**Kick-off: replacement spider for size 38 curved jaw couplings**

Maintenance shops need a spare spider, the elastic insert between the two metal hubs of a curved jaw shaft coupling. Their motors drive pumps, gearboxes and conveyors. The insert is the wearing part and we sell it alone. Plan for 50,000 a year. It is a mid-priced spare, so cost matters, but not ahead of reliable running.

**It must fit existing hubs**
- Hubs are 80 mm outside, with faces set 24 mm apart. The insert, unloaded, sits flush with the hub outside within 0.5 mm.
- Each hub has four jaws. Interleaved, they leave eight equal gaps, 13 mm wide at 29.5 mm radius, between concave faces of 19 mm radius.
- The jaws begin at 45 mm diameter and reach within 2 mm of the opposite hub.
- Shaft ends up to 35 mm diameter may reach into the insert.

**It must do this**
- Carry 170 N·m running and 340 N·m peak, in either direction.
- Soften shocks, but twist less than 4° at running torque.
- Run at 6,000 rpm.
- Accept 0.8° of tilt and 0.25 mm of parallel offset between the shafts.
- Never be clamped between the hub faces.
- Work from −30 to 80 °C among oil, grease, grit and ozone. Tell us what running torque remains at 80 °C.
- Go in by hand, either face first, with one hub slid back.
- Follow the trade's colour code for hardness.

Processes and suppliers are open.

---

## What the jaws do to the insert

Eight gaps call for eight elastic legs. In one direction of drive, only every second leg is squeezed; the other four work in reverse. I size for 190 N·m running and 380 N·m peak, 12% above the brief.

- Peak force on a loaded leg: 380 N·m / 0.0295 m / 4 = 3.2 kN. Running torque gives half of that.
- Speed: a leg of about 4.5 g at 30.5 mm radius pulls outwards with 0.0045 × 628² × 0.0305 = 54 N at 6,000 rpm.
- Space: elastomer hardly changes volume, so a squeezed leg must bulge. The 24 mm between the hubs has to hold that bulge too.

## One star, with room to bulge

| Choice | Alternative | Why the alternative loses |
|---|---|---|
| Eight legs on a thin ring | Eight loose cushions | 400,000 pieces a year, each placed separately in the hub |
| 18 mm body with 2 mm spacer pads | Plain 22 mm body | An estimated 1.6 mm bulge a side at peak makes it 25.2 mm, too wide for 24 mm |
| One pad a leg, on alternate faces | Pads on both faces of every second leg | When those legs are loaded, 22 mm plus two bulges is again 25.2 mm |
| Flanks crowned through the thickness | Flanks straight through the thickness | A tilted jaw would bear first at one edge |

With alternate pads, all four loaded legs carry their pads on the same face. Only one bulge then adds to the overall width: 22 + 1.6 = 23.6 mm. The pads on the unloaded legs hold the other face 2 mm off its hub, which leaves room for the second bulge. But a tilted hub takes the last 0.4 mm of the 24, so the pads or the body must still be made lower.

## Legs that nest and rock

The flanks are convex arcs of 19 mm radius, matching the jaws. A leg is 13 mm wide at 29.5 mm radius and narrows towards the root and the tip. This nesting centres the insert and helps to hold the legs in at speed.

Each flank falls back 0.6 mm from the mid-plane to either face. Over 9 mm of half-thickness that is a crown of about 9² / (2 × 0.6) = 68 mm radius. At 0.8° of tilt the contact moves only about 68 × sin 0.8° = 0.9 mm, well short of the edge.

The crown also helps fitting. A leg is 11.8 mm wide at its faces, and 1.5 mm edge rounds bring the flat nose to about 9 mm. This leads the second hub's jaws in between the legs.

The working flank runs from the start of the jaw, at 22.5 mm radius, to the tip round at 39.5 mm. Between the edge rounds it is 15 mm thick. At peak torque the mean pressure there is 3,220 N / (17 × 15 mm²) = 12.6 MPa; the crown makes it higher near the mid-plane.

## A ring that only holds the legs together

Torque passes from jaw to leg to jaw, so the ring can be thin. Its outside is 43 mm, 1 mm a side inside the jaws. The bore is 38 mm at its narrowest and clears a 35 mm shaft by 1.5 mm a side.

If the ring alone held the legs at 6,000 rpm, they would put 8 × 54 / 2π = 69 N of tension in it. Over about 40 mm² that is 1.7 MPa. Blends of 0.5 mm at the mid-plane, growing towards the faces, ease the corners between flank and ring, where a tear could start.

## Hardness sets the twist

Polyurethane suits oil, grit and ozone, and has good tear strength. I choose 92 Shore A and assume a modulus of 30 MPa. At 170 N·m the flank pressure is about 4.3 MPa over 18.5 × 18 mm. A mean leg width of 11 mm then shrinks by 4.3 / 30 × 11 = 1.6 mm, or 3.1° of twist. That spreads the load over the whole leg; over the 17 × 15 mm working flank alone it would be 4.0°, which misses the limit. The compound's modulus must be measured, and raised if the twist proves too large.

A grade near 80 Shore A, at roughly 10 MPa, would twist three times as far and miss the 4° limit. A much harder grade would soften shocks less and push harder on the bearings when the shafts are misaligned. Yellow is the trade colour for 92 Shore A, and the pigment goes through the whole compound.

## Thick legs decide the process

The legs must stay solid to bear the jaws, so there is a 13 mm section to mould.

| Piece | Material | Process | What it asks of the shape |
|---|---|---|---|
| Spider, 1 off | Peroxide-cured polyester urethane rubber, 92 ± 2 Shore A | Injection into a heated mould, cured there | Parting at the mid-plane, draft both ways, no undercuts |

Thermoplastic polyurethane is the real rival. It cycles without a cure and its scrap can be reground. But solid legs this thick shrink as they cool and can sink or void unless they are packed for a long time through a large gate. Casting two-part polyurethane avoids that, but ties up many moulds at 50,000 a year.

Curing rubber costs time instead. I estimate a cycle of about 7.1 minutes. Four cavities then need 50,000 / 4 × 7.1 / 60 = about 1,500 hours a year; one cavity would need 5,900.

The mould shapes these details:
- The flank crown doubles as draft. The tips fall back 0.3 mm to each face.
- The bore has 0.5° of draft both ways from a seam 2 mm behind the mid-plane. The longer front core, 11 mm against 7 mm, helps to keep the moulding on the ejector side.
- Eight ejector seats, 3 mm across and 0.2 mm deep, lie near the tips on the front face. Pin marks stay below the surface.
- The gate goes at one leg's tip, where no jaw bears.

## Fitting

The compound is bought in; there are no other bought parts. With the drive locked out:
1. Slide one hub back along its shaft.
2. Push the spider between the other hub's jaws, either face first.
3. Bring the second hub's jaws into the free gaps and set the faces 24 mm apart.
4. Check alignment, tighten the hub and refit the guard.

## Check against the brief

| Target | Verdict |
|---|---|
| Flush with 80 mm hubs within 0.5 mm, unloaded | Met as drawn: 80.0 mm at the mid-plane, 79.4 mm towards the faces, so at most 0.3 mm a side. The moulding tolerance, still to be agreed with the moulder, has to fit in the other 0.2 mm |
| 35 mm shaft end | Met at rest: 38.0 mm at the narrowest place, so (38 − 35) / 2 − 0.25 mm offset leaves 1.25 mm a side. To be tested at peak torque, where the legs also bulge inwards; if the ring touches the shaft, the bore must grow |
| 170 / 340 N·m, both directions | To be tested: sized for 190 / 380 N·m, at 12.6 MPa mean on the flank at peak torque; fatigue life is unproven |
| Under 4° at running torque | Not shown: 3.1° to 4.0° estimated, with an assumed modulus, and the upper figure misses. A stiffer compound is needed if the measured modulus doesn't bring it down. How well shocks are softened has to be measured too |
| 6,000 rpm | To be tested: average ring tension is 1.7 MPa against a tensile strength of 25 MPa, but the peak at the root blends, hot and after long running, has yet to be worked out |
| 0.8° tilt, 0.25 mm offset | To be tested for heating: the crown takes the tilt, and the ring keeps 0.75 mm to the jaws |
| Never clamped | Met at rest: 24 − 22 − 0.4 mm for tilt leaves 1.6 mm. Not met with any margin at peak torque, where the estimated 1.6 mm bulge uses all of it: lower the pads or the body before release, then test |
| −30 to 80 °C, oil, grease, grit, ozone | To be tested, above all stiffness in the cold |
| Torque left at 80 °C | About 190 / 1.8 = 106 N·m, using a customary temperature factor for polyurethane, so the full 170 N·m is not available there; to be tested |
| By hand, either face first | Met in shape: both faces have four pads and the same lead-in. Push force to be tested |
| Colour code | Met: yellow |
| Cost | Not costed: compound, mould and machine time have to be priced before the process is fixed |

## Weak spots still open

- The parting line runs along the crest of the flanks, where the jaws first touch. Flash there must be kept small and trimmed.
- Two flows meet at the leg opposite the gate. First mouldings should be pulled there.
- The middle of a leg heats last. First mouldings should be sectioned; the cure may need finishing in an oven.
- The four-cavity tool still has to be proved, and the cured feed scrap cannot be reground.
- Polyester urethane degrades in hot water, so this is not a spider for steam or constant hot washing.

design.py (build123d, millimetres) builds the pieces and their assembly, and ends with product, the parts list, where each made piece names the folder of its shop programs. Its other words: bodies: what moves as one, the first standing still; order: each copy with the way it comes from, and how far; part_of: the larger machine; yearly: how many are made in a year; spec: the ratings, loads, sizes and flows of such a product.

FILE: design.py
"""Curved jaw coupling spider, size 38: one solid injection moulding in polyurethane elastomer."""
from math import radians, tan

from build123d import *


# Body: fits between two of "jaw hub 38", whose faces stand 24 apart
OUTSIDE_D = 80
BORE_D = 38
THICK = 18
RING_D = 43
BORE_DRAFT = 0.5   # both ways from the seam
BORE_SEAM = 2      # behind the mid-plane, where the two cores meet
BORE_EDGE_R = 0.3
RIM_R = 0.5        # edges of the tips and the pads

# Legs: solid, since the jaws squeeze them
LEGS = 8
LEG_W = 13         # at the widest place
LEG_AT = 29.5      # radius of the widest place
FLANK_R = 19       # convex, for the hubs' concave jaws
CROWN = 0.6        # the flanks fall back toward both faces, so that a jaw can rock
TIP_CROWN = 0.3
ROOT_R = 0.5
EDGE_R = 1.5       # leads the jaws in

# Spacer pads, one a leg, on alternate faces
PAD_D = 5.6
PAD_H = 2
PAD_AT = 27
PAD_DRAFT = 3

# Ejector pin seats
SEAT_D = 3
SEAT_AT = 37
SEAT_DEEP = 0.2

# Compound, coloured through; its hardness sets the rating
# Polyurethane that cures in the mould: the thermoplastic kind would sink and void in the solid legs
COMPOUND = {
    "resin": "polyester urethane rubber (AU), peroxide cured, with silica and yellow pigment",
    "hardness": "92 +/- 2 Shore A, ISO 48-4",
    "tensile_strength": "25 MPa at least, ISO 37",
    "compression_set": "40% at most after 24 h at 70 C, ISO 815",
}

# Rating: 190 N m running, twice that at peak; every second leg is squeezed between two jaws
PEAK_NM = 380
LEG_NEWTONS = round(PEAK_NM * 1000 / LEG_AT / (LEGS / 2))

HALF = THICK / 2
PITCH = 360 / LEGS
FRONT = Plane.XY.offset(HALF)
REAR = Plane.XY.reverse().offset(HALF)


def star(inset):
    """Outline of the ring and its legs, drawn in by inset; the legs still end in points."""
    with BuildSketch(mode=Mode.PRIVATE) as leg:
        with Locations((LEG_AT, FLANK_R - LEG_W / 2)):
            Circle(FLANK_R - inset)
        with Locations((LEG_AT, LEG_W / 2 - FLANK_R)):
            Circle(FLANK_R - inset, mode=Mode.INTERSECT)
    with BuildSketch(mode=Mode.PRIVATE) as outline:
        Circle(RING_D / 2 - inset)
        with PolarLocations(0, LEGS):
            add(leg.sketch)
        roots = outline.vertices().filter_by(lambda v: Vector(v).length < LEG_AT)
        fillet(roots, ROOT_R + inset)
    return outline.sketch


def make_spider():
    """Axis along z, the mid-plane at z = 0."""
    bore = [(BORE_D / 2 + abs(z + BORE_SEAM) * tan(radians(BORE_DRAFT)), z) for z in (HALF, -BORE_SEAM, -HALF)]
    tip = [(OUTSIDE_D / 2 - TIP_CROWN, HALF), (OUTSIDE_D / 2, 0), (OUTSIDE_D / 2 - TIP_CROWN, -HALF)]
    with BuildPart() as spider:
        # Ring and legs, crowned through the thickness
        for z, inset in ((-HALF, CROWN), (0, 0), (HALF, CROWN)):
            with BuildSketch(Plane.XY.offset(z)):
                add(star(inset))
        loft()
        fillet(spider.faces().filter_by(Plane.XY).edges(), EDGE_R)

        # Bore and blunt tips
        with BuildSketch(Plane.XZ) as section:
            with BuildLine():
                Polyline(tip[0], *bore, tip[-1])
                ThreePointArc(*tip)
            make_face()
            fillet(section.vertices().filter_by(lambda v: v.X < RING_D / 2 and abs(v.Y) > HALF / 2), BORE_EDGE_R)
        revolve(axis=Axis.Z, mode=Mode.INTERSECT)
        tips = spider.faces().sort_by(lambda f: f.center().length)[-LEGS:]
        fillet(tips.edges(), RIM_R)

        # Four pads on the front; the four on the rear, on the other legs
        for face, start in ((FRONT, PITCH), (REAR, 0)):
            with BuildSketch(face):
                with PolarLocations(PAD_AT, LEGS // 2, start):
                    Circle(PAD_D / 2)
            extrude(amount=PAD_H, taper=PAD_DRAFT)
        levels = spider.edges().group_by(Axis.Z)
        fillet(levels[0] + levels[-1], RIM_R)

        # Ejector pin seats near the tips
        with BuildSketch(FRONT):
            with PolarLocations(SEAT_AT, LEGS):
                Circle(SEAT_D / 2)
        extrude(amount=-SEAT_DEEP, mode=Mode.SUBTRACT)
    return spider.part


if __name__ == "__main__":
    assembly = Compound(children=[
        Location((0, 0, HALF + PAD_H)) * make_spider(),  # Spider-1
    ])

product = {
    "name": "Curved jaw coupling spider, size 38, 92 Shore A",
    "yearly": 50000,
    "part_of": "curved jaw shaft coupling",
    "pieces": {"Spider": {"folder": "spider", "material": "rubber PU", "compound": COMPOUND, "finish": "#e0b000 plastic"}},
    "bodies": {"spider": ["Spider-1"]},
    "order": [{"put": ["Spider-1"]}],
    "spec": {
        "size": [OUTSIDE_D, OUTSIDE_D, THICK + 2 * PAD_H],
        "grams": 42,
        "mates": [["Spider-1", "spider 38"]],
        "loads": [{"on": "Spider-1", "newtons": LEG_NEWTONS, "way": [0, -side, 0], "at": [LEG_AT, side * LEG_W / 2, HALF + PAD_H]} for side in (1, -1)],
    },
}
